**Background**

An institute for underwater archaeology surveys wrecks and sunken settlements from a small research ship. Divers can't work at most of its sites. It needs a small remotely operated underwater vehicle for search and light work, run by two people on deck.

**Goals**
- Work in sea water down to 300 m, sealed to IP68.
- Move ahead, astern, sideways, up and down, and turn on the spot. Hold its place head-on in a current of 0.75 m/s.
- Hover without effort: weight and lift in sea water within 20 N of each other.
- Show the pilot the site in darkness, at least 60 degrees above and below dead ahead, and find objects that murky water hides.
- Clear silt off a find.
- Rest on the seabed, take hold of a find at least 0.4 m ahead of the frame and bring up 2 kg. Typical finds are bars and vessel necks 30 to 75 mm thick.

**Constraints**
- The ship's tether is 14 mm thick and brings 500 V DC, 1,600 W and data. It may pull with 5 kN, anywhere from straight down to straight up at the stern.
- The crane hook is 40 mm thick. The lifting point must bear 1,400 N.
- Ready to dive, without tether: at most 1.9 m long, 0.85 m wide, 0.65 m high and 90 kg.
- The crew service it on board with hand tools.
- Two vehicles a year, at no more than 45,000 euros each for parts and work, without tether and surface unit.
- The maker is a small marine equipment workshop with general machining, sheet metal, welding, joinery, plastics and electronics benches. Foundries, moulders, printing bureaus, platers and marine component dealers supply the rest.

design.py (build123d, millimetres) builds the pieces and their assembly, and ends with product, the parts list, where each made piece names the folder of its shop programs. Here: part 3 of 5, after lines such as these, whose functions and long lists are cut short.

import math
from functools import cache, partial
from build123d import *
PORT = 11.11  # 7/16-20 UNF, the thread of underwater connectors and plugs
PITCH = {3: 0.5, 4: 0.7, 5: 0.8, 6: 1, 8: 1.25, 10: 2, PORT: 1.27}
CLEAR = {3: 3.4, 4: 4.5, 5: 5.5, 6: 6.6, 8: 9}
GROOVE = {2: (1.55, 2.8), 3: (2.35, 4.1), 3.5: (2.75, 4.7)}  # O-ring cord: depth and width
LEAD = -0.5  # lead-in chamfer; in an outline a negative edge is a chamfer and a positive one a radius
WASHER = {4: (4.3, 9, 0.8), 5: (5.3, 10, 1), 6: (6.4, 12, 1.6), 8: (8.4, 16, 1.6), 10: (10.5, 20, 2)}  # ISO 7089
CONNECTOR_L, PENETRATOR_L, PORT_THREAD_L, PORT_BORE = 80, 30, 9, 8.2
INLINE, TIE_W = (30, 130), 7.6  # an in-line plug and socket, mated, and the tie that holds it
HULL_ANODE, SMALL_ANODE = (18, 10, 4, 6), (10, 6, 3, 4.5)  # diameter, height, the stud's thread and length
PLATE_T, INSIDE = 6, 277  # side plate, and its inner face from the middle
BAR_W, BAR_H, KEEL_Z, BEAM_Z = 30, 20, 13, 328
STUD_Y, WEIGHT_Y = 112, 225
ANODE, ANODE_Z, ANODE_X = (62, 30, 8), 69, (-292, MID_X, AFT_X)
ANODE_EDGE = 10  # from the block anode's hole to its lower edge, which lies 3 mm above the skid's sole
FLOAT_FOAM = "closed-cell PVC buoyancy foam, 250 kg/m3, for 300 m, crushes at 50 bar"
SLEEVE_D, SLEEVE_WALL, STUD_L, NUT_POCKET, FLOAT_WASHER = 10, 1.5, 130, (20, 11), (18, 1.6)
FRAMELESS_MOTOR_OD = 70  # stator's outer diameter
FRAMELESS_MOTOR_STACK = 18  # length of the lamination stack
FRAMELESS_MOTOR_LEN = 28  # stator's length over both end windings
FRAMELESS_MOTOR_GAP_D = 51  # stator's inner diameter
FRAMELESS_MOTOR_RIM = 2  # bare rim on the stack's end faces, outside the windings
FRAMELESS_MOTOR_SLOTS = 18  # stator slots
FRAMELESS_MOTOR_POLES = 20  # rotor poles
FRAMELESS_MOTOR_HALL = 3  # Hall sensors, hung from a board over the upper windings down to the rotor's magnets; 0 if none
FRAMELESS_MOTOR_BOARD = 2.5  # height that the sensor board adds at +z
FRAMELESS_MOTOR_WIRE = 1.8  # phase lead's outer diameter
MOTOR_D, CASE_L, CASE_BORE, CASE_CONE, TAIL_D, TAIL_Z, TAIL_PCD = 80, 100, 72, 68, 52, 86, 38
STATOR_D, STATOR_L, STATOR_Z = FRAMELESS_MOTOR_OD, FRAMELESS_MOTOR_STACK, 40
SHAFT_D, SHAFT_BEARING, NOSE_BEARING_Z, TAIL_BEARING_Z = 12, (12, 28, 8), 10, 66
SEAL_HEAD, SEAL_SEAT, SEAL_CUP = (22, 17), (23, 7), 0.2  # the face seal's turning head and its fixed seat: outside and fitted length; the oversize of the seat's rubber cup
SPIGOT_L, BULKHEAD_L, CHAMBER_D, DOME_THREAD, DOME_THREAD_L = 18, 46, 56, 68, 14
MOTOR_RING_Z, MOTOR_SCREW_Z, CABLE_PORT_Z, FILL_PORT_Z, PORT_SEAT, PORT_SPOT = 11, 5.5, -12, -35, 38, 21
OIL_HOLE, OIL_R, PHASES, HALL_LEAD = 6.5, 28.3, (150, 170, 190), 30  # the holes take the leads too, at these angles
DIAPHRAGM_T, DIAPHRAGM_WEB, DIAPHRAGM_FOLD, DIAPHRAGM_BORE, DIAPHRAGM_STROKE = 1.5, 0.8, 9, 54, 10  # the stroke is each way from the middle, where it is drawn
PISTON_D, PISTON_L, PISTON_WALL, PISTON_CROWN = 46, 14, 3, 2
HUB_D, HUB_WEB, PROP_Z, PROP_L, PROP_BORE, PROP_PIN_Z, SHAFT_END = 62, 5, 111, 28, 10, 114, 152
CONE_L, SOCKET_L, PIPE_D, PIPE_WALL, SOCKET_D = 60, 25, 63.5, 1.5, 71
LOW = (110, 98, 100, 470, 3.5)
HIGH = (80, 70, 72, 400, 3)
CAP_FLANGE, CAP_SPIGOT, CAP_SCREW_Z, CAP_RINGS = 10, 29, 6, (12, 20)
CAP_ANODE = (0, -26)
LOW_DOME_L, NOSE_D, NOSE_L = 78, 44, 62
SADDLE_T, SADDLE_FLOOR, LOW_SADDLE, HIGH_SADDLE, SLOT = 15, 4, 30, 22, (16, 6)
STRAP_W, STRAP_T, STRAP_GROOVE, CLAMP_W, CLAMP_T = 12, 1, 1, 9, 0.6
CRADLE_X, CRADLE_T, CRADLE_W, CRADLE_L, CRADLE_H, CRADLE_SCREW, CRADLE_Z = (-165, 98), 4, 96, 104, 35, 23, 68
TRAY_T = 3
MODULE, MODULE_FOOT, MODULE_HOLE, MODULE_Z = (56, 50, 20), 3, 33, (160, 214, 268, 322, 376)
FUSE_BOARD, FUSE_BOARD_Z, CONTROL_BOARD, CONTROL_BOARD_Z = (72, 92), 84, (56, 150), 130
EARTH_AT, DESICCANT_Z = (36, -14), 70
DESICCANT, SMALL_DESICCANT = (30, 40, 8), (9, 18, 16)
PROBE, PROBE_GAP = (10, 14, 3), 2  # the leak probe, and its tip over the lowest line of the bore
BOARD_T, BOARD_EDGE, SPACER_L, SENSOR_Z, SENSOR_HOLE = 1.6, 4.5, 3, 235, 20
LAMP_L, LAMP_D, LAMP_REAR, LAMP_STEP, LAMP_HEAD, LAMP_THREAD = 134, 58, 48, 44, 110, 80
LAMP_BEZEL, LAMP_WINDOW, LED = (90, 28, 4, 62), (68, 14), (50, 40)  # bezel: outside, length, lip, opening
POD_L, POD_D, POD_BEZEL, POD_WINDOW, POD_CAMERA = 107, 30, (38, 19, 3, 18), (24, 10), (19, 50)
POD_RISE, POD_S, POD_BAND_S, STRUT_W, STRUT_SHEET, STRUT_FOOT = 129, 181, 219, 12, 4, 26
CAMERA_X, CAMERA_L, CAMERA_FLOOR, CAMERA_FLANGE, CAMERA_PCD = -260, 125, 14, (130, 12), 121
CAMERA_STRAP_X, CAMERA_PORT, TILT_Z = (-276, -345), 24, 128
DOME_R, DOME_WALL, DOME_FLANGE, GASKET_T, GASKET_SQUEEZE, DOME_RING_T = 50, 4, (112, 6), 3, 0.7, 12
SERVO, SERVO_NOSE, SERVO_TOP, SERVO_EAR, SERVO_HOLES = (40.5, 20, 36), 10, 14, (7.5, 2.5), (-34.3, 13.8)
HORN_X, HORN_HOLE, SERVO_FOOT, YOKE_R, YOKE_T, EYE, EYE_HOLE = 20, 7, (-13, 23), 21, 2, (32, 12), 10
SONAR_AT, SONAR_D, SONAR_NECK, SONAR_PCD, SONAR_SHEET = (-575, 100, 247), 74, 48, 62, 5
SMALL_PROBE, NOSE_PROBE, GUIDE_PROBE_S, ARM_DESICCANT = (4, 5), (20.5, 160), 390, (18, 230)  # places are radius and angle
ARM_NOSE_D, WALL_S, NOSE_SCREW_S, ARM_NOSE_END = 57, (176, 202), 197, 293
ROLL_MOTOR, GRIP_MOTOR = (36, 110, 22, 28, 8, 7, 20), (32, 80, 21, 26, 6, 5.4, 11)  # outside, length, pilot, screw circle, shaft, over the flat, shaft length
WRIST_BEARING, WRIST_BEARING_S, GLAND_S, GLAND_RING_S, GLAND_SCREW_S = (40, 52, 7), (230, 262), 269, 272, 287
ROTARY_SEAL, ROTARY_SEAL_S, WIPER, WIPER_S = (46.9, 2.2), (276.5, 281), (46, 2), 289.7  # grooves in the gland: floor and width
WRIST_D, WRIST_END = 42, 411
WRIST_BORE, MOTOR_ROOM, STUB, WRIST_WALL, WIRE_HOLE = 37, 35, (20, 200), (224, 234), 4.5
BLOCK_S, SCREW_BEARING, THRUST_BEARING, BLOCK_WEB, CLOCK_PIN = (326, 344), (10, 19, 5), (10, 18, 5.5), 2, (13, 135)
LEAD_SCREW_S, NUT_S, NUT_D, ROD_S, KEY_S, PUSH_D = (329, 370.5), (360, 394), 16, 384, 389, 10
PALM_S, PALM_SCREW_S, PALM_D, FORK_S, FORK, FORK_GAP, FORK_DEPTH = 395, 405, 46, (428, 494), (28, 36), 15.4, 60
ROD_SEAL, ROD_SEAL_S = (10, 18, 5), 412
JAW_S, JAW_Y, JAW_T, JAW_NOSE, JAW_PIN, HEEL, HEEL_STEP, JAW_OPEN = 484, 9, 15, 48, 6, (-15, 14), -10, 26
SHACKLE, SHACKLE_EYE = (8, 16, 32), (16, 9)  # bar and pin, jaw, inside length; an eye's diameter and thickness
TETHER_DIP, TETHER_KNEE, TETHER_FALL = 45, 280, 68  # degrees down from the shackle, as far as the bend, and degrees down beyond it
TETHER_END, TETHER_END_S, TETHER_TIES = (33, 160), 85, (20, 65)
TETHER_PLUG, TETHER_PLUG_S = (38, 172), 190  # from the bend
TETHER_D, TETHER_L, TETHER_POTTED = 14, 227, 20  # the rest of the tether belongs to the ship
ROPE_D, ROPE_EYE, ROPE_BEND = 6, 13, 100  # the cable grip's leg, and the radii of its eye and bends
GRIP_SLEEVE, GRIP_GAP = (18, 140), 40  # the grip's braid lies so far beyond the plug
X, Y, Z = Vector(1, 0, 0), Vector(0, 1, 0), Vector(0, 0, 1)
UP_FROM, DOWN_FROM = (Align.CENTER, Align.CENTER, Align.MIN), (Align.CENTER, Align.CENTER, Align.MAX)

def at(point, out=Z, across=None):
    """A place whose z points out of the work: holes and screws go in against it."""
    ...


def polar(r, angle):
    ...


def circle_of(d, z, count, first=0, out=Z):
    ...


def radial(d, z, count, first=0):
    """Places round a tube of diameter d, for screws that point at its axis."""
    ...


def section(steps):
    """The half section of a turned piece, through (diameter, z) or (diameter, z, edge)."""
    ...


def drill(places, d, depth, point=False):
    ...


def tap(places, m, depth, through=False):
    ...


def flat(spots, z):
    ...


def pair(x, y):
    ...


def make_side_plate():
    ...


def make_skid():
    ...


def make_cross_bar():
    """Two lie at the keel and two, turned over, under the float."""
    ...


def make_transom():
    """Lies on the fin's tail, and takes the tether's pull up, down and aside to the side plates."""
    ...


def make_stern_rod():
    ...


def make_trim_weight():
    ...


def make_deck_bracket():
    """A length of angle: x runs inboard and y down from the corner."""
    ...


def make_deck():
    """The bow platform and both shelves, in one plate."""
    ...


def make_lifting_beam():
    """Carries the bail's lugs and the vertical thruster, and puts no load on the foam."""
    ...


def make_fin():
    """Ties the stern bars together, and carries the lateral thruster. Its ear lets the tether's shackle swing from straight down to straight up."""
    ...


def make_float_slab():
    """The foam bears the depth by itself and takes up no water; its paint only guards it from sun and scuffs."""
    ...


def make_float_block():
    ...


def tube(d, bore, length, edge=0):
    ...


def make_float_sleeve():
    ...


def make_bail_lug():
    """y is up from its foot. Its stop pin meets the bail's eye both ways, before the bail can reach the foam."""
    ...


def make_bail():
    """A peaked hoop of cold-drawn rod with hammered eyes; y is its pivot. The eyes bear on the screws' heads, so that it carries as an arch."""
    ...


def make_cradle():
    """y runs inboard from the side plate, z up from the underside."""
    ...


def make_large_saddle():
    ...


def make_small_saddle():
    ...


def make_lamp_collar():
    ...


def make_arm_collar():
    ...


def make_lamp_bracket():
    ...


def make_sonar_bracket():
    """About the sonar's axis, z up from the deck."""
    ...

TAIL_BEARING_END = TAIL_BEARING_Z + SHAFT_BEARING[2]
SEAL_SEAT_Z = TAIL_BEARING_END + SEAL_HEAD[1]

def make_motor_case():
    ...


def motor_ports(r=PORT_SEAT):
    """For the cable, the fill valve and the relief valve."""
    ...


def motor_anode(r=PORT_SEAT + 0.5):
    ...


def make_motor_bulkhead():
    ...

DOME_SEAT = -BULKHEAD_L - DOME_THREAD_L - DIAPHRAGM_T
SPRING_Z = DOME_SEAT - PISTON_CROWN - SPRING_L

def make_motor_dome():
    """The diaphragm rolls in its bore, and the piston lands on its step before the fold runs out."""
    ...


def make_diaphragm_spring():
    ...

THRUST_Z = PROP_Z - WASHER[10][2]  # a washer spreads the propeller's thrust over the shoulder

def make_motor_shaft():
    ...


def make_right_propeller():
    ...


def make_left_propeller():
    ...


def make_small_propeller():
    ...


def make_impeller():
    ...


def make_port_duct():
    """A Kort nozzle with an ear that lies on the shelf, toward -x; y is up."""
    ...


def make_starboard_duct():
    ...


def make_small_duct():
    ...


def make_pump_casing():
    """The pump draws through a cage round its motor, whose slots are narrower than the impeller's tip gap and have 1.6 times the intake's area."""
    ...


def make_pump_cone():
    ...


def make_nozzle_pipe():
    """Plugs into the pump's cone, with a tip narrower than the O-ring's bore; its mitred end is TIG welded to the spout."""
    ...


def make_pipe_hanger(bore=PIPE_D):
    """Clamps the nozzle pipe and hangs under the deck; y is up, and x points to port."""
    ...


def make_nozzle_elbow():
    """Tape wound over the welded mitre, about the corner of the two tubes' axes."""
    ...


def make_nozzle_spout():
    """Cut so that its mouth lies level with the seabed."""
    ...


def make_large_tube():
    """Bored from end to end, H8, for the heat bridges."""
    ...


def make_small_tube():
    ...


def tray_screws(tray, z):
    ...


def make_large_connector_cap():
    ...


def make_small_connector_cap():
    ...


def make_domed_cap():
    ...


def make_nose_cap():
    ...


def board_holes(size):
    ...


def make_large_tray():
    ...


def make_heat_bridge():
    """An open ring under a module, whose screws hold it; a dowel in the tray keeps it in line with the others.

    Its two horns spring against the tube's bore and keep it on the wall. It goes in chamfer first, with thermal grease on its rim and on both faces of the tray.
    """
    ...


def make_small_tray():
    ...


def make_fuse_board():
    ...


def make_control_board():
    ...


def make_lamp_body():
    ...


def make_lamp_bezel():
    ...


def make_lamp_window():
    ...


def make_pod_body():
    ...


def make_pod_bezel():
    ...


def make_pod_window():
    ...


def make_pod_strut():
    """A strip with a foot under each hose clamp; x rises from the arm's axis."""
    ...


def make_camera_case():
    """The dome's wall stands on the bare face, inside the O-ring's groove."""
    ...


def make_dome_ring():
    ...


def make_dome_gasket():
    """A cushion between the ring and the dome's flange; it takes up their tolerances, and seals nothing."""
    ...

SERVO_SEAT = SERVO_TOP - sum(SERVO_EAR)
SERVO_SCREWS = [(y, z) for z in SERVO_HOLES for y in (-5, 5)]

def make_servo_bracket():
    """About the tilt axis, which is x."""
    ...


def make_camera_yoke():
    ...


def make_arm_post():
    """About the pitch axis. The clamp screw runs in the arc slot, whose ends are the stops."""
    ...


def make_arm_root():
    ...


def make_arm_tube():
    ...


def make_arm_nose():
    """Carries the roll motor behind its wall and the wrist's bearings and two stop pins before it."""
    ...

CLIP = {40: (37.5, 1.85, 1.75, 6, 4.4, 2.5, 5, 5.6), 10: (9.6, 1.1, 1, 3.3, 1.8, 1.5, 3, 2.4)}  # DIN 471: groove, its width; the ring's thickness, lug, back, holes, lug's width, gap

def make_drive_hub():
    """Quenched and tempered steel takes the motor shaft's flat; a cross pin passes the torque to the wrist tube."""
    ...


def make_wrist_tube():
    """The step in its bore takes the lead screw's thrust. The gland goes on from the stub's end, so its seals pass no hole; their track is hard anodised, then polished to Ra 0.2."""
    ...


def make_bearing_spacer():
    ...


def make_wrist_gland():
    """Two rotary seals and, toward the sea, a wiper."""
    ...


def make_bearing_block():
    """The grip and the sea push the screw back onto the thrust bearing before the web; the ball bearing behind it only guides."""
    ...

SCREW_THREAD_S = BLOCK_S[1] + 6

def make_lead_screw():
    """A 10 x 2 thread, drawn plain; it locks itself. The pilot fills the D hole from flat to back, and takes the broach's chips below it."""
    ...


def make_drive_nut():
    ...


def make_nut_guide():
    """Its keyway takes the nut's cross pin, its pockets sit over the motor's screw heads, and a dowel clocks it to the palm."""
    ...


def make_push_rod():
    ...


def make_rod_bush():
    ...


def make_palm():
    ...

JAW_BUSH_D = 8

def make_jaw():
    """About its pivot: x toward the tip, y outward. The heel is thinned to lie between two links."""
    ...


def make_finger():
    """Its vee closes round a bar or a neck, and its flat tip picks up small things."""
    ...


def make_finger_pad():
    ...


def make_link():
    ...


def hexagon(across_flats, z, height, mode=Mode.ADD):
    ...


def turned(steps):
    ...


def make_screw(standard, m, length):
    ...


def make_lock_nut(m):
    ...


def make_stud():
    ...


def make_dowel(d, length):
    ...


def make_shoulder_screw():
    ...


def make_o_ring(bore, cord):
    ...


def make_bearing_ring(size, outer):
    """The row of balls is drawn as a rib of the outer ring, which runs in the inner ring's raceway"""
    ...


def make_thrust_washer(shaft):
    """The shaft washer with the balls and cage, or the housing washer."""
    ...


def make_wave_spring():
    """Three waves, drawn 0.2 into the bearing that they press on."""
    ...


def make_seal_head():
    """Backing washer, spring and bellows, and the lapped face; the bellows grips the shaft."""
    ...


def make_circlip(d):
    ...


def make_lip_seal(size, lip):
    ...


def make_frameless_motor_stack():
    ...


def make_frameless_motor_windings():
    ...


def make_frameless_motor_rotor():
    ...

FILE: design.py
def make_frameless_motor_leads():
    top = (FRAMELESS_MOTOR_LEN + FRAMELESS_MOTOR_STACK) / 2
    mid = (FRAMELESS_MOTOR_OD / 2 - FRAMELESS_MOTOR_RIM + FRAMELESS_MOTOR_GAP_D / 2 + 1.3) / 2
    with BuildPart() as leads:
        for k in (-1, 0, 1):  # three phases; the first 15 mm of about 300
            with Locations(Location((0, 0, 0), (0, 0, 180 + (k + 0.5) * 360 / FRAMELESS_MOTOR_SLOTS)) * Location((mid, 0, top + 7.5))):
                Cylinder(FRAMELESS_MOTOR_WIRE / 2, 15)
        if FRAMELESS_MOTOR_HALL:
            with BuildPart(mode=Mode.ADD):
                with Locations((0, 0, top + 0.6)):
                    Cylinder(mid + 2, 1.2)
                    Cylinder(FRAMELESS_MOTOR_GAP_D / 2 + 0.4, 1.2, mode=Mode.SUBTRACT)
                    Box(FRAMELESS_MOTOR_OD, FRAMELESS_MOTOR_OD, 9, align=(Align.MAX, Align.CENTER, Align.CENTER), mode=Mode.SUBTRACT)
                for k in (-1, 0, 1):  # the sensors reach down beside the magnets' ends, 120 electrical degrees apart
                    with Locations(Location((0, 0, 0), (0, 0, k * 240 / FRAMELESS_MOTOR_POLES)) * Location((FRAMELESS_MOTOR_GAP_D / 2 + 0.65, 0, FRAMELESS_MOTOR_STACK + 0.2))):
                        Box(1, 2.8, top + 0.8 - FRAMELESS_MOTOR_STACK, align=(Align.CENTER, Align.CENTER, Align.MIN))
                for k in (-2, -1, 0, 1, 2):
                    with Locations((mid, k * 1.4, top + FRAMELESS_MOTOR_BOARD / 2)):
                        Box(1.2, 1.2, FRAMELESS_MOTOR_BOARD)  # pads of the five thin sensor leads
    return leads.part


def make_diaphragm():
    """With its piston, at mid stroke; the rim is drawn before the dome pinches it."""
    rim, pinch, wall, fold = 65, 0.15, DIAPHRAGM_BORE - 0.1, -DIAPHRAGM_FOLD
    top, web, cup = DIAPHRAGM_T + pinch, 2 * DIAPHRAGM_WEB, PISTON_D - 2 * PISTON_WALL
    return turned([(0, -PISTON_CROWN), (cup, -PISTON_CROWN), (cup, -PISTON_L), (PISTON_D, -PISTON_L), (PISTON_D, fold), (wall, fold, 1.9), (wall, -pinch), (rim, -pinch), (rim, top), (wall - web, top),
                   (wall - web, fold + DIAPHRAGM_WEB, 1.1), (PISTON_D + web, fold + DIAPHRAGM_WEB, 1.1), (PISTON_D + web, top), (0, top)])


def make_gear_motor(size):
    d, length, pilot, circle, shaft = size[:5]
    with BuildPart() as motor:
        revolve(section([(0, -length), (d - 1, -length, 1), (d - 1, -0.42 * length), (d, -0.42 * length, -0.4), (d, 0, -0.4), (pilot, 0), (pilot, 2.5, -0.3), (shaft + 0.2, 2.5), (shaft + 0.2, -7), (0, -7)]), Axis.Z)
        drill(circle_of(circle, 0, 4, 45), 3, 7)
        with Locations(*[(*polar(d / 3, a), -length) for a in (135, 315)]):
            Box(1, 3, 3, align=DOWN_FROM)
    return motor.part


def make_gear_motor_shaft(size):
    d, over, length = size[4:]
    with BuildPart() as shaft:
        revolve(section([(0, -7), (d, -7), (d, length, -0.4), (0, length)]), Axis.Z)
        with Locations((over, 0, 2.8)):
            Box(d, d, length, align=UP_FROM, mode=Mode.SUBTRACT)
    return shaft.part


def make_servo_case():
    """About the tilt axis, which is x."""
    length, width, height = SERVO
    with BuildPart() as servo:
        with Locations((SERVO_TOP - height / 2, 0, SERVO_NOSE - length / 2)):
            Box(height, width, length)
        with Locations((SERVO_SEAT + SERVO_EAR[1] / 2, 0, SERVO_NOSE - length / 2)):
            Box(SERVO_EAR[1], width - 2, length + 13.5)
        drill([at((SERVO_TOP, y, z), X) for y, z in SERVO_SCREWS], 3.6, sum(SERVO_EAR) + 1)
        drill([at((SERVO_TOP, 0, 0), X)], 6.2, 5)
    return servo.part


def make_servo_horn():
    with BuildPart() as horn:
        revolve(section([(0, SERVO_TOP - 5), (6, SERVO_TOP - 5), (6, SERVO_TOP + 1), (20, SERVO_TOP + 1), (20, HORN_X), (0, HORN_X)]), Axis.Z)
        drill(flat(pair(0, HORN_HOLE), HORN_X), 3, 5)
    return horn.part


def make_tilt_camera():
    with BuildPart() as camera:
        Box(EYE[0], EYE[0], EYE[1], align=UP_FROM)
        fillet(camera.edges().filter_by(Axis.Z), 4)
        Cylinder(7, EYE[1] + 8, align=UP_FROM)
        drill([at((s * EYE_HOLE, 0, 0), -Z) for s in (-1, 1)], 3, 6)
    return camera.part


def make_camera_dome():
    inner, centre = DOME_R - DOME_WALL, TILT_Z - CAMERA_L
    with BuildPart() as dome:
        with Locations((0, 0, centre)):
            Sphere(DOME_R)
        split(bisect_by=Plane.XY)
        Cylinder(DOME_FLANGE[0] / 2, DOME_FLANGE[1], align=UP_FROM)
        with Locations((0, 0, centre)):
            Sphere(inner, mode=Mode.SUBTRACT)
    return dome.part


def make_led_module():
    d, length = LED
    return turned([(0, -length), (d, -length, -2), (d, -2), (d + 6, -2), (d + 6, 0), (d - 2, 0), (14, -22), (8, -22), (8, -19), (0, -19)])


def make_pod_camera():
    d, length = POD_CAMERA
    return turned([(0, -length), (d, -length, LEAD), (d, 0, LEAD), (12, 0), (10, -2), (0, -2)])


def port_fitting(flats, shape, bore):
    with BuildPart() as fitting:
        hexagon(flats, 0, 6)
        revolve(section([(0, -PORT_THREAD_L), (PORT, -PORT_THREAD_L, LEAD), (PORT, 6), *shape, (0, shape[-1][1])]), Axis.Z)
        if bore:
            drill([Pos(0, 0, shape[-1][1])], bore, shape[-1][1] + PORT_THREAD_L)
    return fitting.part


def make_connector():
    """A keyed bulkhead socket with its moulded plug and locking sleeve."""
    return port_fitting(17, [(16, 6), (16, 10), (22, 10, -1), (22, 24), (21, 25), (22, 26), (22, 40, -1.5), (18, 40), (17, 58), (11, CONNECTOR_L)], PORT_BORE)


def make_penetrator():
    return port_fitting(16, [(15, 6), (14, 16), (11, PENETRATOR_L)], PORT_BORE)


def make_port_plug():
    return port_fitting(16, [(13, 6), (13, 7, LEAD)], 0)


def make_test_plug():
    with BuildPart() as plug:
        revolve(section([(0, -PORT_THREAD_L), (PORT, -PORT_THREAD_L, LEAD), (PORT, 0), (15, 0), (15, 3, LEAD), (0, 3)]), Axis.Z)
        hexagon(4.76, -2, 5, Mode.SUBTRACT)
    return plug.part


def make_fill_valve():
    return port_fitting(16, [(12, 6), (12, 9), (14, 9), (14, 18, -1)], 0)


def make_relief_valve():
    return port_fitting(16, [(15, 6), (15, 12, -1)], 0)


def make_inline_plug():
    d, length = INLINE
    half = [(12, 0), (22, 30), (22, 42), (d, 42, -1.5), (d, length / 2 - 1)]
    return turned([(PORT_BORE, 0), *half, (d - 2, length / 2), *[(c[0], length - c[1], *c[2:]) for c in reversed(half)], (PORT_BORE, length)])


def make_stud_anode(size):
    d, height, m, stud = size
    with BuildPart() as anode:
        revolve(section([(0, -stud), (m, -stud, -0.1 * m), (m, 0), (d, 0), (d - 2, height, 1), (0, height)]), Axis.Z)
        hexagon(m, height - m, m, Mode.SUBTRACT)
    return anode.part


def make_leak_probe():
    with BuildPart() as probe:
        Box(*PROBE, align=UP_FROM)
    return probe.part


def make_depth_sensor():
    return port_fitting(17, [(16, 6), (16, 14, -1)], 0)

def make_module(width, length, height, holes):
    """A potted unit on a base plate."""
    reach = [max(abs(h[k]) for h in holes) + 4 for k in (0, 1)]
    with BuildPart() as module:
        Box(max(2 * reach[0], width), max(2 * reach[1], length), MODULE_FOOT, align=UP_FROM)
        Box(width, length, height, align=UP_FROM)
        drill(flat(holes, MODULE_FOOT), CLEAR[3], MODULE_FOOT)
    return module.part


def make_ring_terminal():
    with BuildPart() as terminal:
        with BuildSketch():
            Circle(8.5 / 2)
            Rectangle(7.6, 3.4, align=(Align.MIN, Align.CENTER))
            Circle(4.3 / 2, mode=Mode.SUBTRACT)
        extrude(amount=0.8)
        with BuildSketch(Plane.YZ.offset(7)):
            with Locations((0, 2)):
                Circle(2)
                Circle(1.2, mode=Mode.SUBTRACT)
        extrude(amount=4.8)
    return terminal.part


def make_desiccant(size):
    with BuildPart() as bag:
        Box(*size, align=UP_FROM)
        fillet(bag.edges(), 2)
    return bag.part


def band(d, feet, width, t, head, plug=0):
    """A band drawn tight round a tube and over what lies under it, at -y: the corners of a foot, or a plug of that radius."""
    def loop(grow):
        r = d / 2 + grow
        if plug:
            lean = -math.degrees(math.asin((d / 2 - plug) / (d / 2 + plug)))
            x, y = polar(plug + grow, lean)
            side = [polar(r, lean), (x, y - d / 2 - plug)]
        else:
            x, y = feet[0][0] + grow, feet[0][1] - grow * (len(feet) == 1)
            side = [polar(r, math.degrees(math.atan2(y, x) + math.acos(r / math.hypot(x, y)))), (x, y), *[(u + grow, v - grow) for u, v in feet[1:]]]
        other = [(-u, v) for u, v in side]
        with BuildSketch() as plan:
            with BuildLine():
                Polyline(*side)
                Polyline(*other)
                ThreePointArc(other[0], (0, r), side[0])
                if plug:
                    ThreePointArc(side[-1], (0, -r - 2 * plug), other[-1])
                else:
                    Line(side[-1], other[-1])
            make_face()
        return plan.sketch
    with BuildPart() as piece:
        if feet or plug:
            extrude(loop(t), width / 2, Z, both=True)
        else:
            Cylinder(d / 2 + t, width)
        with Locations(Rot(0, 0, head) * Pos(0, d / 2 + 3)):
            Box(13, 6, width)
            Box(13, 4.4, width - 1.6, mode=Mode.SUBTRACT)  # the lock's housing; its worm or pawl is not drawn
        if feet or plug:
            extrude(loop(0), width / 2, Z, both=True, mode=Mode.SUBTRACT)
        else:
            Cylinder(d / 2, width, mode=Mode.SUBTRACT)
    return piece.part


def make_strap(d, half, plate, head=0):
    return band(d - 2 * STRAP_GROOVE, [(half, -d / 2 - SADDLE_FLOOR), (half, -d / 2 - SADDLE_FLOOR - plate)], STRAP_W, STRAP_T, head)


def make_plug_tie(d):
    return band(d, [], TIE_W, STRAP_T, 105, INLINE[0] / 2)


def make_tether_tie():
    return band(TETHER_END[0], [], TIE_W, STRAP_T, 0, ROPE_D / 2)


def make_deck_tie():
    return band(INLINE[0], [(INLINE[0] / 2, -INLINE[0] / 2 - PLATE_T)], TIE_W, STRAP_T, 0)


def make_hose_clamp(d, strut=False):
    return band(d, [(STRUT_W / 2, -d / 2 - STRUT_SHEET)] if strut else [], CLAMP_W, CLAMP_T, 0 if strut else 50)


def make_block_anode():
    with BuildPart() as anode:
        with Locations((0, ANODE[1] / 2 - ANODE_EDGE)):
            Box(*ANODE, align=UP_FROM)
        chamfer(anode.edges().group_by(Axis.Z)[-1], 2)
        drill([Pos(0, 0, ANODE[2])], CLEAR[8], ANODE[2])
    return anode.part


def make_button_anode():
    return turned([(6, 0), (22, 0), (20, 10, 1), (6, 10)])


def make_sonar_body():
    with BuildPart() as sonar:
        revolve(section([(0, -54), (SONAR_D - 10, -54, 4), (SONAR_D - 10, -30), (SONAR_D, -28, 1), (SONAR_D, -20), (SONAR_D - 3, -19), (SONAR_D, -18), (SONAR_D, 0, -1), (SONAR_NECK, 0), (SONAR_NECK, 26, 2), (0, 26)]), Axis.Z)
        with Locations(radial(SONAR_D - 6, -10, 1, 60)):
            Cylinder(6, 22, align=UP_FROM)
        drill(circle_of(SONAR_PCD, 0, 3), 4, 9)
    return sonar.part


def make_sonar_head():
    return turned([(0, 26), (38, 26), (38, 54, 12), (0, 54)])


SHACKLE_HALF = SHACKLE[1] / 2 + SHACKLE_EYE[1]


def make_shackle():
    """About its pin, which is y and screws into the eye at -y."""
    (d, jaw, length), (eye, t) = SHACKLE, SHACKLE_EYE
    r = (jaw + t) / 2
    knee = length + d - r
    with BuildPart() as shackle:
        with BuildLine(Plane.YZ) as bow:
            Line((-r, 0), (-r, knee))
            ThreePointArc((-r, knee), (0, knee + r), (r, knee))
            Line((r, knee), (r, 0))
        with BuildSketch(Plane((0, -r, 0))):
            Circle(d / 2)
        sweep(path=bow.wire())
        with Locations(*pair(0, r)):
            Cylinder(eye / 2, t, rotation=(90, 0, 0))
        drill([at((0, SHACKLE_HALF, 0), Y)], d + 0.3, t)
        tap([at((0, -SHACKLE_HALF, 0), -Y)], d, t, through=True)
    return shackle.part


def make_shackle_pin():
    d, length = SHACKLE[0], 2 * SHACKLE_HALF
    with BuildPart() as pin:
        revolve(section([(0, -length), (d, -length, -0.8), (d, 0), (1.5 * d, 0), (1.5 * d, 3, LEAD), (0, 3)]), Axis.Z)
        with BuildSketch(Plane.XZ):
            with Locations((0, d)):
                RectangleRounded(d + 2, 1.5 * d, 3)
                Circle(1.5, mode=Mode.SUBTRACT)  # for the mousing wire
        extrude(amount=2, both=True)
    return pin.part


FALL = Pos(0, 0, TETHER_KNEE) * Rot(0, TETHER_DIP - TETHER_FALL, 0)  # the grip's leg beyond its bend, seen from the shackle
PLUG_ASIDE, PLUG_END = (TETHER_PLUG[0] + ROPE_D) / 2, TETHER_PLUG_S + TETHER_PLUG[1]


def make_cable_grip():
    """About the shackle's pin: an eye, a leg that passes the plug, and a braid round the ship's side of the tether."""
    eye, braid = SHACKLE[0] / 2 + SHACKLE[2] - ROPE_D / 2 + ROPE_EYE - 0.05, PLUG_END + GRIP_GAP
    throat, beside = eye + ROPE_EYE - 1, PLUG_ASIDE - (TETHER_D + ROPE_D + 1) / 2
    corners = [(FALL * Pos(x, 0, s)).position for x, s in ((0, 0), (0, PLUG_END - 70), (beside, braid), (beside, braid + 30))]
    with BuildPart() as grip:
        with BuildLine(Plane.XZ) as leg:
            FilletPolyline((0, throat + 10), *((c.X, c.Z) for c in corners), radius=ROPE_BEND)
        with BuildSketch(Plane.XY.offset(throat + 10)):
            Circle(ROPE_D / 2)
        sweep(path=leg.wire())
        with Locations((0, 0, throat)):
            Cylinder(0.7 * ROPE_D, 4 * ROPE_D, align=UP_FROM)  # the eye's splice
        with Locations((0, 0, eye)):
            Torus(ROPE_EYE, ROPE_D / 2, rotation=(90, 0, 0))
        with Locations(FALL * Pos(PLUG_ASIDE, 0, braid)):
            Cylinder(GRIP_SLEEVE[0] / 2, GRIP_SLEEVE[1], align=UP_FROM)
            Cylinder(TETHER_D / 2, GRIP_SLEEVE[1], align=UP_FROM, mode=Mode.SUBTRACT)
    return grip.part


def make_tether_end():
    d, length = TETHER_END
    return turned([(PORT_BORE, 0), (d, 0, 5), (d, 85), (23, length, 1), (PORT_BORE, length)])


def make_tether_plug():
    (d, length), socket = TETHER_PLUG, TETHER_D + 0.05
    return turned([(0, 0), (24, 0), (34, 10), (34, 36), (d, 36, -1), (d, 62, -1), (30, 62), (30, 72), (35, 72, -1), (35, 92, -2), (20, 104), (17, length), (socket, length),
                   (socket, length - TETHER_POTTED), (0, length - TETHER_POTTED)])


def make_tether():
    return turned([(0, 0), (TETHER_D, 0), (TETHER_D, TETHER_L), (0, TETHER_L)])


# ---------------------------------------------------------------- the parts list

OLIVE, PALE, YELLOW, GREY, BLACK = "#6f7450 paint", "#bab6a2 paint", "#e6b80e paint", "#55566e paint", "#17171b paint"
ALUMINIUM, SHEET, STAINLESS, BRIGHT = "aluminium 6061-T6", "aluminium 5052-H32", "stainless steel 316", "stainless steel"
PARTS, MAKERS = {}, {}


def made(name, maker, material, finish, **more):
    MAKERS[name], PARTS[name] = maker, {"folder": maker.__name__[5:], "material": material, "finish": finish, **more}


def bought(name, maker, sold_as, material, finish, **more):
    MAKERS[name], PARTS[name] = maker, {"bought": sold_as, "material": material, "finish": finish, **more}


def thread(male, d, pitch, start, end):
    return {"male": male, "d": d, "pitch": pitch, "from": [*Vector(start)], "to": [*Vector(end)]}


def axial(male, d, pitch, start, end):
    return [thread(male, d, pitch, Z * start, Z * end)]


def tapped(places, m, depth):
    return [thread(False, m, PITCH[m], p.position, (p * Pos(0, 0, -depth)).position) for p in places]


for name, maker in [("Side plate", make_side_plate), ("Skid", make_skid), ("Cradle", make_cradle)]:
    made(name, maker, SHEET, OLIVE)
for name, maker in [("Stern rod", make_stern_rod), ("Deck bracket", make_deck_bracket), ("Lifting beam", make_lifting_beam), ("Fin", make_fin),
                    ("Small tube", make_small_tube), ("Nose cap", make_nose_cap), ("Transom", make_transom), ("Arm post", make_arm_post),
                    ("Camera case", make_camera_case), ("Dome ring", make_dome_ring), ("Pipe hanger", make_pipe_hanger)]:
    made(name, maker, ALUMINIUM, OLIVE)
for name, maker in [("Lamp collar", make_lamp_collar), ("Arm collar", make_arm_collar), ("Arm root", make_arm_root), ("Arm tube", make_arm_tube), ("Arm nose", make_arm_nose), ("Palm", make_palm)]:
    made(name, maker, ALUMINIUM, PALE)
made("Cross bar", make_cross_bar, ALUMINIUM, OLIVE, threads=tapped(flat(pair(0, STUD_Y), BAR_H / 2), 6, BAR_H))
made("Deck", make_deck, SHEET, "#8e9270 paint")
made("Lamp bracket", make_lamp_bracket, SHEET, "#8e9270 paint")
made("Sonar bracket", make_sonar_bracket, SHEET, "aluminium")
made("Trim weight", make_trim_weight, STAINLESS, BRIGHT)
made("Float slab", make_float_slab, "foam", YELLOW, stock=FLOAT_FOAM)
made("Float block", make_float_block, "foam", "#d09a10 paint", stock=FLOAT_FOAM)
made("Float sleeve", make_float_sleeve, STAINLESS, BRIGHT)
made("Bail lug", make_bail_lug, STAINLESS, BRIGHT)
made("Bail", make_bail, STAINLESS, BRIGHT)
made("Large saddle", make_large_saddle, "acetal (POM)", "black plastic")
made("Small saddle", make_small_saddle, "acetal (POM)", "black plastic")
made("Motor case", make_motor_case, ALUMINIUM, GREY)
made("Motor bulkhead", make_motor_bulkhead, ALUMINIUM, GREY, threads=axial(True, DOME_THREAD, 1.5, -BULKHEAD_L - DOME_THREAD_L, -BULKHEAD_L - 3))
made("Motor dome", make_motor_dome, "acetal (POM)", "black plastic", threads=axial(False, DOME_THREAD, 1.5, -BULKHEAD_L, DOME_SEAT + 4))
made("Motor shaft", make_motor_shaft, STAINLESS, BRIGHT)
made("Diaphragm spring", make_diaphragm_spring, STAINLESS, BRIGHT)
for name, maker in [("Right propeller", make_right_propeller), ("Left propeller", make_left_propeller), ("Small propeller", make_small_propeller), ("Impeller", make_impeller),
                    ("Pump casing", make_pump_casing), ("Pump cone", make_pump_cone), ("Small duct", make_small_duct)]:
    made(name, maker, "PA12", "#2a2c34 plastic")
made("Port duct", make_port_duct, "PA12", "#565c44 paint")
made("Starboard duct", make_starboard_duct, "PA12", "#565c44 paint")
made("Nozzle pipe", make_nozzle_pipe, STAINLESS, BRIGHT)
made("Nozzle spout", make_nozzle_spout, STAINLESS, BRIGHT)
made("Large tube", make_large_tube, ALUMINIUM, GREY)
for name, maker in [("Large connector cap", make_large_connector_cap), ("Small connector cap", make_small_connector_cap), ("Domed cap", make_domed_cap)]:
    made(name, maker, ALUMINIUM, BLACK)
made("Large tray", make_large_tray, SHEET, "aluminium")
made("Heat bridge", make_heat_bridge, ALUMINIUM, "aluminium")
made("Small tray", make_small_tray, SHEET, "aluminium")
made("Fuse board", make_fuse_board, "FR4", "green")
made("Control board", make_control_board, "FR4", "green")
made("Lamp body", make_lamp_body, ALUMINIUM, PALE, threads=axial(True, LAMP_THREAD, 1.5, LAMP_L - LAMP_BEZEL[2] - 4, LAMP_HEAD))
made("Lamp bezel", make_lamp_bezel, ALUMINIUM, PALE, threads=axial(False, LAMP_THREAD, 1.5, 0, LAMP_BEZEL[1] - LAMP_BEZEL[2] - 4))
made("Lamp window", make_lamp_window, "acrylic", "clear")
made("Pod body", make_pod_body, ALUMINIUM, "aluminium", threads=axial(True, POD_D, 1, POD_L - POD_BEZEL[2] - 1, POD_L - POD_BEZEL[1] + 1))
made("Pod bezel", make_pod_bezel, ALUMINIUM, "aluminium", threads=axial(False, POD_D, 1, 0, POD_BEZEL[1] - POD_BEZEL[2] - 4))
made("Pod window", make_pod_window, "acrylic", "clear")
made("Pod strut", make_pod_strut, STAINLESS, BRIGHT)
made("Dome gasket", make_dome_gasket, "rubber EPDM", "black rubber")
made("Servo bracket", make_servo_bracket, SHEET, "aluminium")
made("Camera yoke", make_camera_yoke, SHEET, "aluminium")
made("Wrist tube", make_wrist_tube, ALUMINIUM, "aluminium")
made("Bearing spacer", make_bearing_spacer, ALUMINIUM, "aluminium")
made("Wrist gland", make_wrist_gland, ALUMINIUM, "aluminium")
made("Bearing block", make_bearing_block, ALUMINIUM, "aluminium")
made("Lead screw", make_lead_screw, STAINLESS, BRIGHT, threads=axial(True, 10, 2, LEAD_SCREW_S[1], SCREW_THREAD_S))
made("Drive nut", make_drive_nut, "phosphor bronze", "bronze", threads=axial(False, 10, 2, NUT_S[0], ROD_S))
made("Nut guide", make_nut_guide, ALUMINIUM, "aluminium")
made("Push rod", make_push_rod, STAINLESS, BRIGHT)
made("Rod bush", make_rod_bush, "acetal (POM)", "white plastic")
made("Jaw", make_jaw, STAINLESS, BRIGHT)
made("Finger", make_finger, "phenolic laminate", "#3f211c plastic")
made("Finger pad", make_finger_pad, "rubber EPDM", "black rubber")
made("Link", make_link, STAINLESS, BRIGHT)
made("Drive hub", make_drive_hub, "alloy steel 42CrMo4", "blackened steel")

MOTOR = "frameless torque motor 70 x 18, bore 40, 1.25 N m, Hall sensors"
bought("Stator stack", make_frameless_motor_stack, MOTOR, "laminated silicon steel", "steel", grams=160.6)
bought("Stator windings", make_frameless_motor_windings, MOTOR, "copper, potted", "copper", grams=110)
bought("Stator leads", make_frameless_motor_leads, MOTOR, "copper wire in ptfe, glass-epoxy board", "green", grams=2.88)
bought("Rotor", make_frameless_motor_rotor, MOTOR, "steel ring with neodymium magnets", "nickel", grams=112.5)
for name, size, sold_as in [("Shaft bearing", SHAFT_BEARING, "BEARING 6001"), ("Screw bearing", SCREW_BEARING, "BEARING 6800"), ("Wrist bearing", WRIST_BEARING, "stainless angular contact ball bearing 71808, 40 x 52 x 7")]:
    for ring, outer in (("inner", False), ("outer", True)):
        bought(f"{name} {ring} ring", partial(make_bearing_ring, size, outer), sold_as, "stainless steel 420" if size == WRIST_BEARING else "bearing steel 100Cr6", "steel")
for name, shaft in (("Thrust bearing shaft washer", True), ("Thrust bearing housing washer", False)):
    bought(name, partial(make_thrust_washer, shaft), "thrust ball bearing F10-18M, 10 x 18 x 5.5, 2.7 kN static", "bearing steel 100Cr6", "steel")
bought("Wave spring", make_wave_spring, "wave spring washer for bearing 6001, 27.6 x 23.4 x 0.5, 100 N", "spring steel", "blackened steel", flexible=True)
for name, size, sold_as, grams in [("Roll", ROLL_MOTOR, "planetary gear motor 36 mm, 24 V 12 W, 516:1, 10 rpm, 8 N m, encoder", 470), ("Grip", GRIP_MOTOR, "planetary gear motor 32 mm, 24 V 20 W, 51:1, 120 rpm, 1.2 N m", 290)]:
    bought(f"{name} motor", partial(make_gear_motor, size), sold_as, "steel", "steel", grams=grams, threads=tapped(circle_of(size[3], 0, 4, 45), 3, 7))
    bought(f"{name} motor shaft", partial(make_gear_motor_shaft, size), sold_as, "steel C45", "steel")
SERVO_NAME = "servo standard 55 g, 5 V, metal gears, 1 N m, with aluminium disc horn"
bought("Tilt servo", make_servo_case, SERVO_NAME, "PA6", "black plastic", grams=51)
bought("Tilt servo horn", make_servo_horn, SERVO_NAME, "aluminium", "aluminium", grams=4, threads=tapped(flat(pair(0, HORN_HOLE), HORN_X), 3, 5))
bought("Tilt camera", make_tilt_camera, "colour box camera 32 x 32, 5 V 1 W, wide lens", "aluminium", "black plastic", grams=28, threads=tapped([at((s * EYE_HOLE, 0, 0), -Z) for s in (-1, 1)], 3, 6))
bought("Camera dome", make_camera_dome, "flanged acrylic dome port 100 x 4, 300 m", "acrylic", "clear")
bought("Pod camera", make_pod_camera, "colour bullet camera 19 x 50, 24 V 1 W", "aluminium", "black plastic", grams=35)
bought("LED module", make_led_module, "LED spot module with reflector and driver, 50 x 40, 24 V 20 W", "aluminium", "chrome", grams=110)
FACE_SEAL = "mechanical face seal 12 mm with rubber bellows and seat 23 x 7, silicon carbide faces, 10 bar"
bought("Shaft seal", make_seal_head, FACE_SEAL, "rubber", "black rubber", grams=12)
bought("Shaft seal seat", partial(tube, SEAL_SEAT[0] + SEAL_CUP, SHAFT_D + 2, SEAL_SEAT[1], -0.3), FACE_SEAL, "silicon carbide in an nbr cup", "black plastic", grams=5)
bought("Wrist seal", partial(tube, ROTARY_SEAL[0], WRIST_D - 0.6, ROTARY_SEAL[1] - 0.2, -0.3), "rotary rod seal 42 x 46.9 x 2.2, PTFE ring on an nbr O-ring, 200 bar", "rubber", "black rubber", grams=1)
bought("Wrist wiper", partial(tube, WIPER[0], WRIST_D - 0.5, WIPER[1] - 0.2, -0.3), "wiper ring 42 x 46 x 2, polyurethane", "rubber", "#2a5fb0 rubber", grams=0.6)
bought("Rod seal", partial(make_lip_seal, ROD_SEAL, 1), "hydraulic rod seal 10 x 18 x 5, polyurethane u-cup, 400 bar", "rubber", "#2a5fb0 rubber", grams=1)
bought("Diaphragm", make_diaphragm, "rolling diaphragm for a 54 bore with its acetal piston 46 x 14, stroke 10 each way, fabric-backed nbr, 7 bar", "rubber", "black rubber", grams=20)
bought("Jaw bush", partial(tube, JAW_BUSH_D, JAW_PIN + 0.05, JAW_T, -0.2), "polymer plain bush 6 x 8 x 15", "acetal (POM)", "#c8b878 plastic")
bought("Limit switch", partial(make_dowel, 4, 5), "Hall switch 4 x 5, 5 V, unipolar, operates at 5 mT, potted, with leads", "PA6", "black plastic")
bought("Limit magnet", partial(make_dowel, 3, 1.5), "MAGNET 3x1.5", "neodymium", "nickel")
PORT_THREAD = axial(True, PORT, PITCH[PORT], 0, -PORT_THREAD_L)  # 7/16-20 UNF
# Each circuit has its own pattern of contacts, so no plug enters a wrong socket. The two cameras' supplies lie on different contacts.
for name, ways in [("Connector", "2 ways of 10 A"), ("Feed connector", "6 ways of 5 A"), ("Camera connector", "8 ways of 5 A")]:
    bought(name, make_connector, f"underwater bulkhead connector 7/16-20 with O-ring, keyed plug and locking sleeve, {ways}, 300 m", "stainless steel 316 in neoprene", "#1c1a24 plastic", grams=75, threads=PORT_THREAD)
for name, ways in [("Motor plug", "3 ways of 25 A and 5 of 5 A"), ("Trunk plug", "3 ways of 40 A and 4 of 5 A"), ("Arm plug", "12 ways of 5 A")]:
    bought(name, make_inline_plug, f"in-line underwater cable plug and socket, keyed, with locking sleeve, {ways}, 300 m", "contacts in neoprene", "#1c1a24 plastic", grams=110)
bought("Penetrator", make_penetrator, "potted cable gland (penetrator) 7/16-20 with O-ring, 300 m", "stainless steel 316", "#1c1a24 plastic", grams=28, threads=PORT_THREAD)
bought("Port plug", make_port_plug, "screw plug 7/16-20 with O-ring", STAINLESS, BRIGHT, threads=PORT_THREAD)
bought("Test plug", make_test_plug, "hexagon socket screw plug 7/16-20 with O-ring", STAINLESS, BRIGHT, threads=PORT_THREAD)
bought("Fill valve", make_fill_valve, "self-closing oil fill valve 7/16-20 with O-ring and sealing cap", STAINLESS, BRIGHT, grams=25, threads=PORT_THREAD)
bought("Relief valve", make_relief_valve, "pressure relief valve 7/16-20 with O-ring, opens outward at 0.7 bar, 300 m", STAINLESS, BRIGHT, grams=20, threads=PORT_THREAD)
bought("Depth sensor", make_depth_sensor, "digital pressure sensor 0 to 40 bar, 12 V, RS-485, resolves 1 cm of water, 7/16-20 with O-ring", STAINLESS, BRIGHT, grams=30, threads=PORT_THREAD)
bought("Leak probe", make_leak_probe, "leak probe with two contacts and a sponge tip, self-adhesive, with leads", "PA6", "#24407a plastic", grams=1)
bought("Small leak probe", partial(make_dowel, *SMALL_PROBE), "leak probe 4 x 5 with two contacts and a sponge tip, potted, with leads", "PA6", "#24407a plastic")
MODULE_HOLES, SENSOR_HOLES = [(-MODULE_HOLE, 0), (MODULE_HOLE, 0)], [(-SENSOR_HOLE, 0), (SENSOR_HOLE, 0)]
CONVERTER_Z = (MODULE_Z[1] + MODULE_Z[-1]) / 2
CONVERTER_HOLES = [(u, z - CONVERTER_Z) for z in MODULE_Z[1:] for u, _ in MODULE_HOLES]
bought("Motor driver", partial(make_module, *MODULE, MODULE_HOLES), "brushless motor driver module 48 V, 10 A, 25 A peak, Hall inputs, RS-485", "aluminium", "#24407a paint", grams=120)
bought("Main converter", partial(make_module, MODULE[0], 200, 34, CONVERTER_HOLES), "isolated DC-DC converter 500 V to 48 V, 1500 W, fused, potted", "aluminium", "black paint", grams=950)
bought("Small converter", partial(make_module, *MODULE, MODULE_HOLES), "DC-DC converter 48 V to 24 V, 300 W, limited to 13 A, potted", "aluminium", "black paint", grams=140)
bought("Tether modem", partial(make_module, 52, FUSE_BOARD[1], 18, board_holes(FUSE_BOARD)), "tether modem and two-channel video line driver module, 48 V 5 W, differential video inputs, RS-485, 12 V sensor supply, two leak inputs", "aluminium", "aluminium", grams=130)
bought("Compass", partial(make_module, 30, 36, 10, SENSOR_HOLES), "compass module, 5 V, I2C", "PA6", "black plastic", grams=20)
bought("Rate gyro", partial(make_module, 30, 36, 10, SENSOR_HOLES), "rate gyro module, 5 V, I2C", "PA6", "black plastic", grams=20)
bought("Board spacer", partial(tube, 6, 3.2, SPACER_L), f"spacer sleeve 3.2 x 6 x {SPACER_L}, nylon", "PA6", "white plastic")
for length in (WALL_S[1] - WALL_S[0], WRIST_WALL[1] - WRIST_WALL[0]):
    bought(f"Cable bush {length}", partial(tube, WIRE_HOLE - 0.05, 2.8, length, -0.3), f"cable bush: nylon tube 4.5 x 2.8, cut {length} long", "PA6", "white plastic")
bought("Lock washer M8", partial(tube, 14.8, 8.4, 2), "spring lock washer M8, A4", STAINLESS, BRIGHT)
bought("Float washer", partial(tube, FLOAT_WASHER[0], 6.4, FLOAT_WASHER[1]), "large washer ISO 7093 M6, 18 x 1.6, A4", STAINLESS, BRIGHT)
bought("Jaw pin", partial(make_dowel, JAW_PIN, FORK[0]), f"dowel pin {JAW_PIN} x {FORK[0]}, knurled at one end, A4", STAINLESS, BRIGHT)  # drawn without its knurl
bought("Earth terminal", make_ring_terminal, "crimp ring terminal M4, uninsulated, 1.5-2.5 mm2", "copper, tinned", "tin", grams=0.74)
bought("Nozzle elbow", make_nozzle_elbow, "blue adhesive rubber tape 19 mm, wound on", "rubber", "#1f74c0 plastic")
for name, size, grams in [("Desiccant", DESICCANT, 10), ("Small desiccant", SMALL_DESICCANT, 2)]:
    bought(name, partial(make_desiccant, size), f"silica gel sachet {grams} g, self-adhesive", "silica gel", "white plastic", grams=grams)
for name, size, length, finish in [("Housing strap", (LOW[0], LOW_SADDLE, CRADLE_T), 450, "#ded4b0 plastic"), ("Shelf strap", (HIGH[0], HIGH_SADDLE, PLATE_T), 350, "black plastic"),
                                   ("Camera strap", (LOW[0], LOW_SADDLE, PLATE_T, 50), 460, "black plastic")]:
    bought(name, partial(make_strap, *size), f"band clamp 12 x {length}, cable tie of nylon 12", "PA12", finish, flexible=True)  # this nylon doesn't swell in water
for name, maker, length in [("Motor plug tie", partial(make_plug_tie, LOW[0]), 450), ("Arm plug tie", partial(make_plug_tie, HIGH[0]), 370), ("Deck tie", make_deck_tie, 200), ("Tether tie", make_tether_tie, 200)]:
    bought(name, maker, f"band clamp {TIE_W} x {length}, cable tie of nylon 12", "PA12", "black plastic", flexible=True)
bought("Pipe band", partial(make_hose_clamp, PIPE_D), "worm drive hose clamp 50 to 70", STAINLESS, BRIGHT, flexible=True)
bought("Housing band", partial(make_hose_clamp, LOW[0]), "worm drive hose clamp 100 to 120", STAINLESS, BRIGHT, flexible=True)
bought("Arm band", partial(make_hose_clamp, ARM_NOSE_D, True), "worm drive hose clamp 50 to 70", STAINLESS, BRIGHT, flexible=True)
bought("Pod band", partial(make_hose_clamp, POD_D, True), "worm drive hose clamp 25 to 40", STAINLESS, BRIGHT, flexible=True)
bought("Block anode", make_block_anode, "zinc anode 62 x 30 x 8 with a cast-in steel bush", "zinc", "zinc")  # the screw bears on the bush, which is drawn as zinc
bought("Button anode", make_button_anode, "zinc button anode 22 x 10, M6", "zinc", "zinc", threads=axial(False, 6, 1, 0, 10))
for name, size in [("Hull anode", HULL_ANODE), ("Small anode", SMALL_ANODE)]:
    bought(name, partial(make_stud_anode, size), "zinc anode {} x {} with a cast-in M{} stud".format(*size), "zinc", "zinc", threads=axial(True, size[2], PITCH[size[2]], 0, -size[3]))
SONAR_NAME = "miniature scanning sonar, 24 V 4 W, RS-485, 300 m"
bought("Sonar", make_sonar_body, SONAR_NAME, "aluminium", BLACK, grams=480, threads=tapped(circle_of(SONAR_PCD, 0, 3), 4, 9))
bought("Sonar head", make_sonar_head, SONAR_NAME, "polyurethane", "#c2202e plastic", grams=45)
bought("Shackle", make_shackle, "forged D shackle 8 mm, A4, 10 kN working, 27 kN breaking", STAINLESS, BRIGHT, threads=tapped([at((0, -SHACKLE_HALF, 0), -Y)], SHACKLE[0], SHACKLE_EYE[1]))
bought("Shackle pin", make_shackle_pin, "screw pin M8 of the D shackle, A4", STAINLESS, BRIGHT, threads=axial(True, SHACKLE[0], PITCH[SHACKLE[0]], SHACKLE_EYE[1] + 2 - 2 * SHACKLE_HALF, -2 * SHACKLE_HALF))
bought("Cable grip", make_cable_grip, "braided aramid cable grip for 12 to 16 mm cable, with a leg of 6 mm cord 680 long and a spliced eye, 5 kN working, 25 kN breaking", "fabric", "#261c22 rubber", grams=60)
bought("Tether end", make_tether_end, "moulded cable breakout with bend restrictor, 33 x 160, 300 m", "polyurethane", "#b8323a plastic", grams=130)
bought("Tether plug", make_tether_plug, "in-line underwater cable plug and socket, 600 V 10 A, 8 ways, 300 m", STAINLESS, BRIGHT, grams=350)
bought("Tether", make_tether, "tether cable 14 mm with aramid braid, 600 V 10 A, 8 cores, 5 kN working, 20 kN breaking", "polyurethane", "#261c22 rubber", grams=35)
bought("Bail screw", make_shoulder_screw, "shoulder screw 8 x 6, M6, A4", STAINLESS, BRIGHT, threads=axial(True, 6, 1, 0, -11))
bought("Float stud", make_stud, f"ROD M6x{STUD_L}", STAINLESS, BRIGHT)
for d in CLIP:
    bought(f"Circlip {d}", partial(make_circlip, d), f"shaft circlip DIN 471 {d} x {CLIP[d][2]}", "spring steel", "blackened steel", flexible=True)


def standard(name, maker, sold_as, material=STAINLESS, finish=BRIGHT):
    if name not in PARTS:
        bought(name, maker, sold_as, material, finish)
    return name


def screw(kind, m, length):
    norm = {"Button": "ISO7380", "Cap": "ISO4762", "Countersunk": "ISO10642"}[kind]
    return standard(f"{kind} screw M{m}x{length}", partial(make_screw, norm, m, length), f"{norm} M{m}x{length}")


def lock_nut(m):
    return standard(f"Lock nut M{m}", partial(make_lock_nut, m), f"ISO10511 M{m}")


def washer(m):
    return standard(f"Washer M{m}", partial(tube, WASHER[m][1], WASHER[m][0], WASHER[m][2]), f"ISO7089 M{m}")


def dowel(d, length):
    return standard(f"Dowel {d}x{length}", partial(make_dowel, d, length), f"ISO2338 {d}x{length}")


def hard_dowel(d, length):
    return standard(f"Hardened dowel {d}x{length}", partial(make_dowel, d, length), f"hardened dowel pin {d} m6 x {length}, steel, ISO 8734", "bearing steel 100Cr6", "steel")


def o_ring(bore, cord):
    return standard(f"O ring {bore:g}x{cord:g}", partial(make_o_ring, bore, cord), f"ORING {bore:g}x{cord:g}", "rubber NBR", "black rubber")


# ---------------------------------------------------------------- where each copy goes, and in which order

PLACES, BODIES, JOINS, JOINTS, DRIVES, CABLES = {}, {"frame": []}, [], [], [], []
DARK, WHITE, RED = "#15151c rubber", "#dcd6c8 rubber", "#a82420 rubber"
LEAD_R = (STATOR_D / 2 - FRAMELESS_MOTOR_RIM + FRAMELESS_MOTOR_GAP_D / 2 + 1.3) / 2  # where the leads leave the windings


def rounded(vector):
    return [round(v, 9) for v in vector]

class Unit:
    """A sub-assembly: its own frame, and the steps that build it."""

    def __init__(self, name, frame, body="frame"):
        self.name, self.frame, self.body, self.steps = name, frame, body, []

    def point(self, *spot):
        return rounded((self.frame * Pos(*spot)).position)

    def way(self, way):
        return rounded((self.frame * Pos(way)).position - self.frame.position)

    def place(self, piece, place, body=None):
        PLACES.setdefault(piece, []).append(self.frame * place)
        name = f"{piece}-{len(PLACES[piece])}"
        BODIES.setdefault(body or self.body, []).append(name)
        return name

    def step(self, names, way, travel):
        if isinstance(way, str):
            how = {"in_place": way}
        elif isinstance(way, list):
            how = {"path": [self.way(move) for move in way]}
        else:
            how = {"from": self.way(way), "travel": travel} if self.steps else {}
        self.steps.append({"put": names, **how})

    def put(self, piece, place=Pos(), way=Z, travel=100, body=None, **joins):
        name = self.place(piece, place, body)
        self.step([name], way, travel)
        for how, others in joins.items():
            JOINS.extend([name, other, how] for other in (others if isinstance(others, list) else [others]))
        return name

    def fit(self, piece, places, travel=45, body=None, **joins):
        """Screws, nuts and fittings: each comes in along its own z."""
        return [self.put(piece, p, (p * Pos(Z)).position - p.position, travel, body, **joins) for p in places]

    def washed(self, piece, m, places, travel=45, body=None):
        """Screws or nuts on plain washers."""
        self.fit(washer(m), places, travel, body)
        self.fit(piece, [p * Pos(0, 0, WASHER[m][2]) for p in places], travel, body)

    def seal(self, floor, z, cord, body=None):
        return self.put(o_ring(floor, cord), Pos(0, 0, z + GROOVE[cord][1] / 2), "opened", body=body)

    def bearing(self, kind, z, way, inner_body, outer_body=None):
        rings = [self.place(f"{kind} inner ring", Pos(0, 0, z), inner_body), self.place(f"{kind} outer ring", Pos(0, 0, z), outer_body)]
        self.step(rings, way, 100)
        return rings

    def sub(self, name, place=Pos(), body=None):
        return Unit(f"{self.name} {name}".strip(), self.frame * place, body or self.body)

    def add(self, unit, way=Z, travel=600):
        first = not self.steps
        self.step([f"@{unit.name}"], way, travel)
        self.steps.insert(0 if first else -1, {"group": unit.name, "steps": unit.steps})

    def spots(self, *spots):
        return [(self.body, Vector(self.point(*spot))) for spot in spots]


def hinge(name, on, unit, spot, axis, **more):
    JOINTS.append({"name": name, "type": "hinge", "on": on, "moves": name, "at": unit.point(*spot), "axis": unit.way(axis), **more})


def cable(d, finish, spots, bend=None):
    """A cable through corners, each rounded to the radius bend, or 8 diameters, or less where its legs are short."""
    corners, through = [s[1] for s in spots], []
    legs = [b - a for a, b in zip(corners, corners[1:])]
    turns = [0, *(math.tan(math.radians(a.get_angle(b)) / 2) for a, b in zip(legs, legs[1:])), 0]
    through.append([spots[0][0], rounded(corners[0]), rounded(legs[0].normalized())])
    for k in range(1, len(corners) - 1):
        r = min(bend or 8 * d, *(legs[j].length / max(turns[j] + turns[j + 1], 1e-6) for j in (k - 1, k)))
        back, on = legs[k - 1].normalized(), legs[k].normalized()
        for spot, way in ((corners[k] - back * r * turns[k], back), (corners[k] + on * r * turns[k], on)):
            if (spot - Vector(through[-1][1])).length > 0.5 and (spot - corners[-1]).length > 0.5:
                through.append([spots[k][0], rounded(spot), rounded(way)])
    through.append([spots[-1][0], rounded(corners[-1]), rounded(legs[-1].normalized())])
    CABLES.append({"d": d, "finish": finish, "through": through})


def thruster(name, frame, duct, propeller_name, clock, rpm):
    """An oil-filled direct drive with its duct. Gives the unit and the spot in its gland where its cable starts.

    The motor is pumped empty through its fill valve, and oil is then pumped in until a rod through the dome's tip finds the piston at mid stroke, at 0.19 bar.
    That leaves 19 ml each way, or 100 K, between 0.12 and 0.26 bar; beyond it the relief valve opens.
    At any depth the one face seal has only that much across it, with oil behind it. Both outer bearing rings slide, and a wave spring loads them.
    """
    unit = Unit(name, frame)
    motor = unit.sub("motor", Rot(0, 0, clock))
    case = motor.put("Motor case")
    motor.put("Shaft seal seat", Pos(0, 0, SEAL_SEAT_Z), -Z, 110, press=case)
    motor.put("Wave spring", Pos(0, 0, TAIL_BEARING_END), -Z, 90)
    seated = Pos(0, 0, STATOR_Z + STATOR_L) * Rot(180, 0, 0)
    stator = [motor.place(piece, seated) for piece in ("Stator stack", "Stator windings", "Stator leads")]
    motor.step(stator, -Z, 80)
    JOINS.append([stator[0], case, "glue"])
    spindle = motor.sub("rotor", body=name)
    shaft = spindle.put("Motor shaft")
    rotor = spindle.put("Rotor", seated, -Z, 60, glue=shaft)
    for z, way in ((NOSE_BEARING_Z, -Z), (TAIL_BEARING_Z, Z)):
        inner, _ = spindle.bearing("Shaft bearing", z, way, name, unit.body)
        JOINS.append([inner, shaft, "press"])
    spindle.put("Shaft seal", Pos(0, 0, TAIL_BEARING_END), Z, 100, press=shaft)
    motor.add(spindle, -Z, 170)
    head = motor.sub("head")
    head.put("Motor bulkhead")
    head.seal(67, MOTOR_RING_Z, 3)
    for piece, port in zip(("Penetrator", "Fill valve", "Relief valve"), motor_ports()):
        head.fit(piece, [port])
    head.fit("Hull anode", motor_anode())
    motor.add(head, -Z, 60)
    motor.fit(screw("Button", 4, 10), radial(MOTOR_D, MOTOR_SCREW_Z, 3))
    motor.put("Diaphragm", Pos(0, 0, DOME_SEAT), -Z, 30)  # the leads are spliced in the open chamber first
    motor.put("Diaphragm spring", Pos(0, 0, SPRING_Z), -Z, 30)
    motor.put("Motor dome", way=-Z, travel=60)
    motor.put(washer(10), Pos(0, 0, THRUST_Z), Z, 60, name)
    motor.put(dowel(3, 24), at((-12, 0, PROP_PIN_Z), X), X, 30, name, press=shaft)
    unit.add(motor)
    unit.put(duct, travel=90)
    unit.washed(screw("Cap", 4, 12), 4, circle_of(TAIL_PCD, CASE_L + HUB_WEB, 4, 45), 70)
    unit.put(propeller_name, Rot(0, 0, clock), Z, 70, name)
    unit.washed(lock_nut(8), 8, [Pos(0, 0, PROP_Z + PROP_L)], body=name)
    hinge(name, "frame", unit, (0, 0, PROP_Z), Z)
    DRIVES.append({"joint": name, "by": [stator[0], rotor], "rated": 1.25, "peak": 3.5, "speed": rpm * 6})
    gland = PORT_SEAT - PORT_THREAD_L
    for k, angle in enumerate(PHASES):
        way = [(*polar(LEAD_R, angle), SPIGOT_L + 2), (*polar(25.5, angle), CABLE_PORT_Z), (0, 2 - 2 * k, CABLE_PORT_Z), (gland + 4, 2 - 2 * k, CABLE_PORT_Z)]
        cable(FRAMELESS_MOTOR_WIRE, RED, motor.spots(*way), 8)
    cable(1.5, DARK, motor.spots((LEAD_R, 0, STATOR_Z - 7.5), (LEAD_R, 0, STATOR_Z - 13), (*polar(OIL_R + 1, HALL_LEAD), STATOR_Z - 13), (*polar(26.3, HALL_LEAD), -6.5), (8, 12, -6.5), (8, 0, CABLE_PORT_Z + 2),
                                 (gland + 4, 0, CABLE_PORT_Z + 2)), 5.3)
    return unit, motor.spots((gland + 4, 0, CABLE_PORT_Z))


def probe_height(size):
    return PROBE_GAP + PROBE[1] / 2 - size[1] / 2


def housing(name, frame, size, ports, tray_size, fittings, fill, end_fitting):
    """A pressure tube with its tray; fill() puts the boards and modules on the tray. The fitting in the blind end comes out before the caps' screws do, and vents it."""
    d, _, _, length, cord = size
    large, unit = size == LOW, Unit(name, frame)
    grade = "Large" if large else "Small"
    unit.put(f"{grade} tube")
    ends = [unit.sub("connector end"), unit.sub("blind end", Pos(0, 0, length) * Rot(0, 180, 0))]
    for end, piece in zip(ends, (f"{grade} connector cap", "Domed cap" if large else "Nose cap")):
        end.put(piece)
        for z in CAP_RINGS:
            end.seal(94 if large else 67, z, cord)
    ends[1].fit(end_fitting, [at((0, 0, -(LOW_DOME_L if large else NOSE_L)), -Z)])
    for piece, port in zip(fittings, ports):
        ends[0].fit(piece, [at((*port, -CAP_FLANGE), -Z)], 90)
    ends[0].fit("Hull anode", [at((*CAP_ANODE, -CAP_FLANGE), -Z)])
    if large:
        ends[0].put("Earth terminal", Pos(*EARTH_AT, CAP_SPIGOT) * Rot(0, 0, 180), Z, 20)
        ends[0].fit(screw("Cap", 4, 8), [Pos(*EARTH_AT, CAP_SPIGOT + 0.8)])
    rack = ends[0].sub("tray", Pos(0, 0, CAP_SPIGOT))
    plate = rack.put(f"{grade} tray")
    rack.put("Leak probe", Pos(0, probe_height(size), TRAY_T), -Y, 30, glue=plate)
    fill(rack, lambda z, up=0: at((0, tray_size[0] + up, z), Y))
    ends[0].add(rack, Z, 60)
    ends[0].fit(screw("Cap", 4, 12), tray_screws(tray_size, CAP_SPIGOT + TRAY_T), length)
    ends[0].put("Desiccant", at((0, tray_size[0] - TRAY_T, CAP_SPIGOT + DESICCANT_Z), -Y), -Y, 40, glue=plate)
    unit.add(ends[0], -Z, length + 20)
    unit.add(ends[1], Z, 60)
    unit.fit(screw("Button", 4, 10), radial(d, CAP_SCREW_Z, 3, 30) + radial(d, length - CAP_SCREW_Z, 3, 30))
    return unit
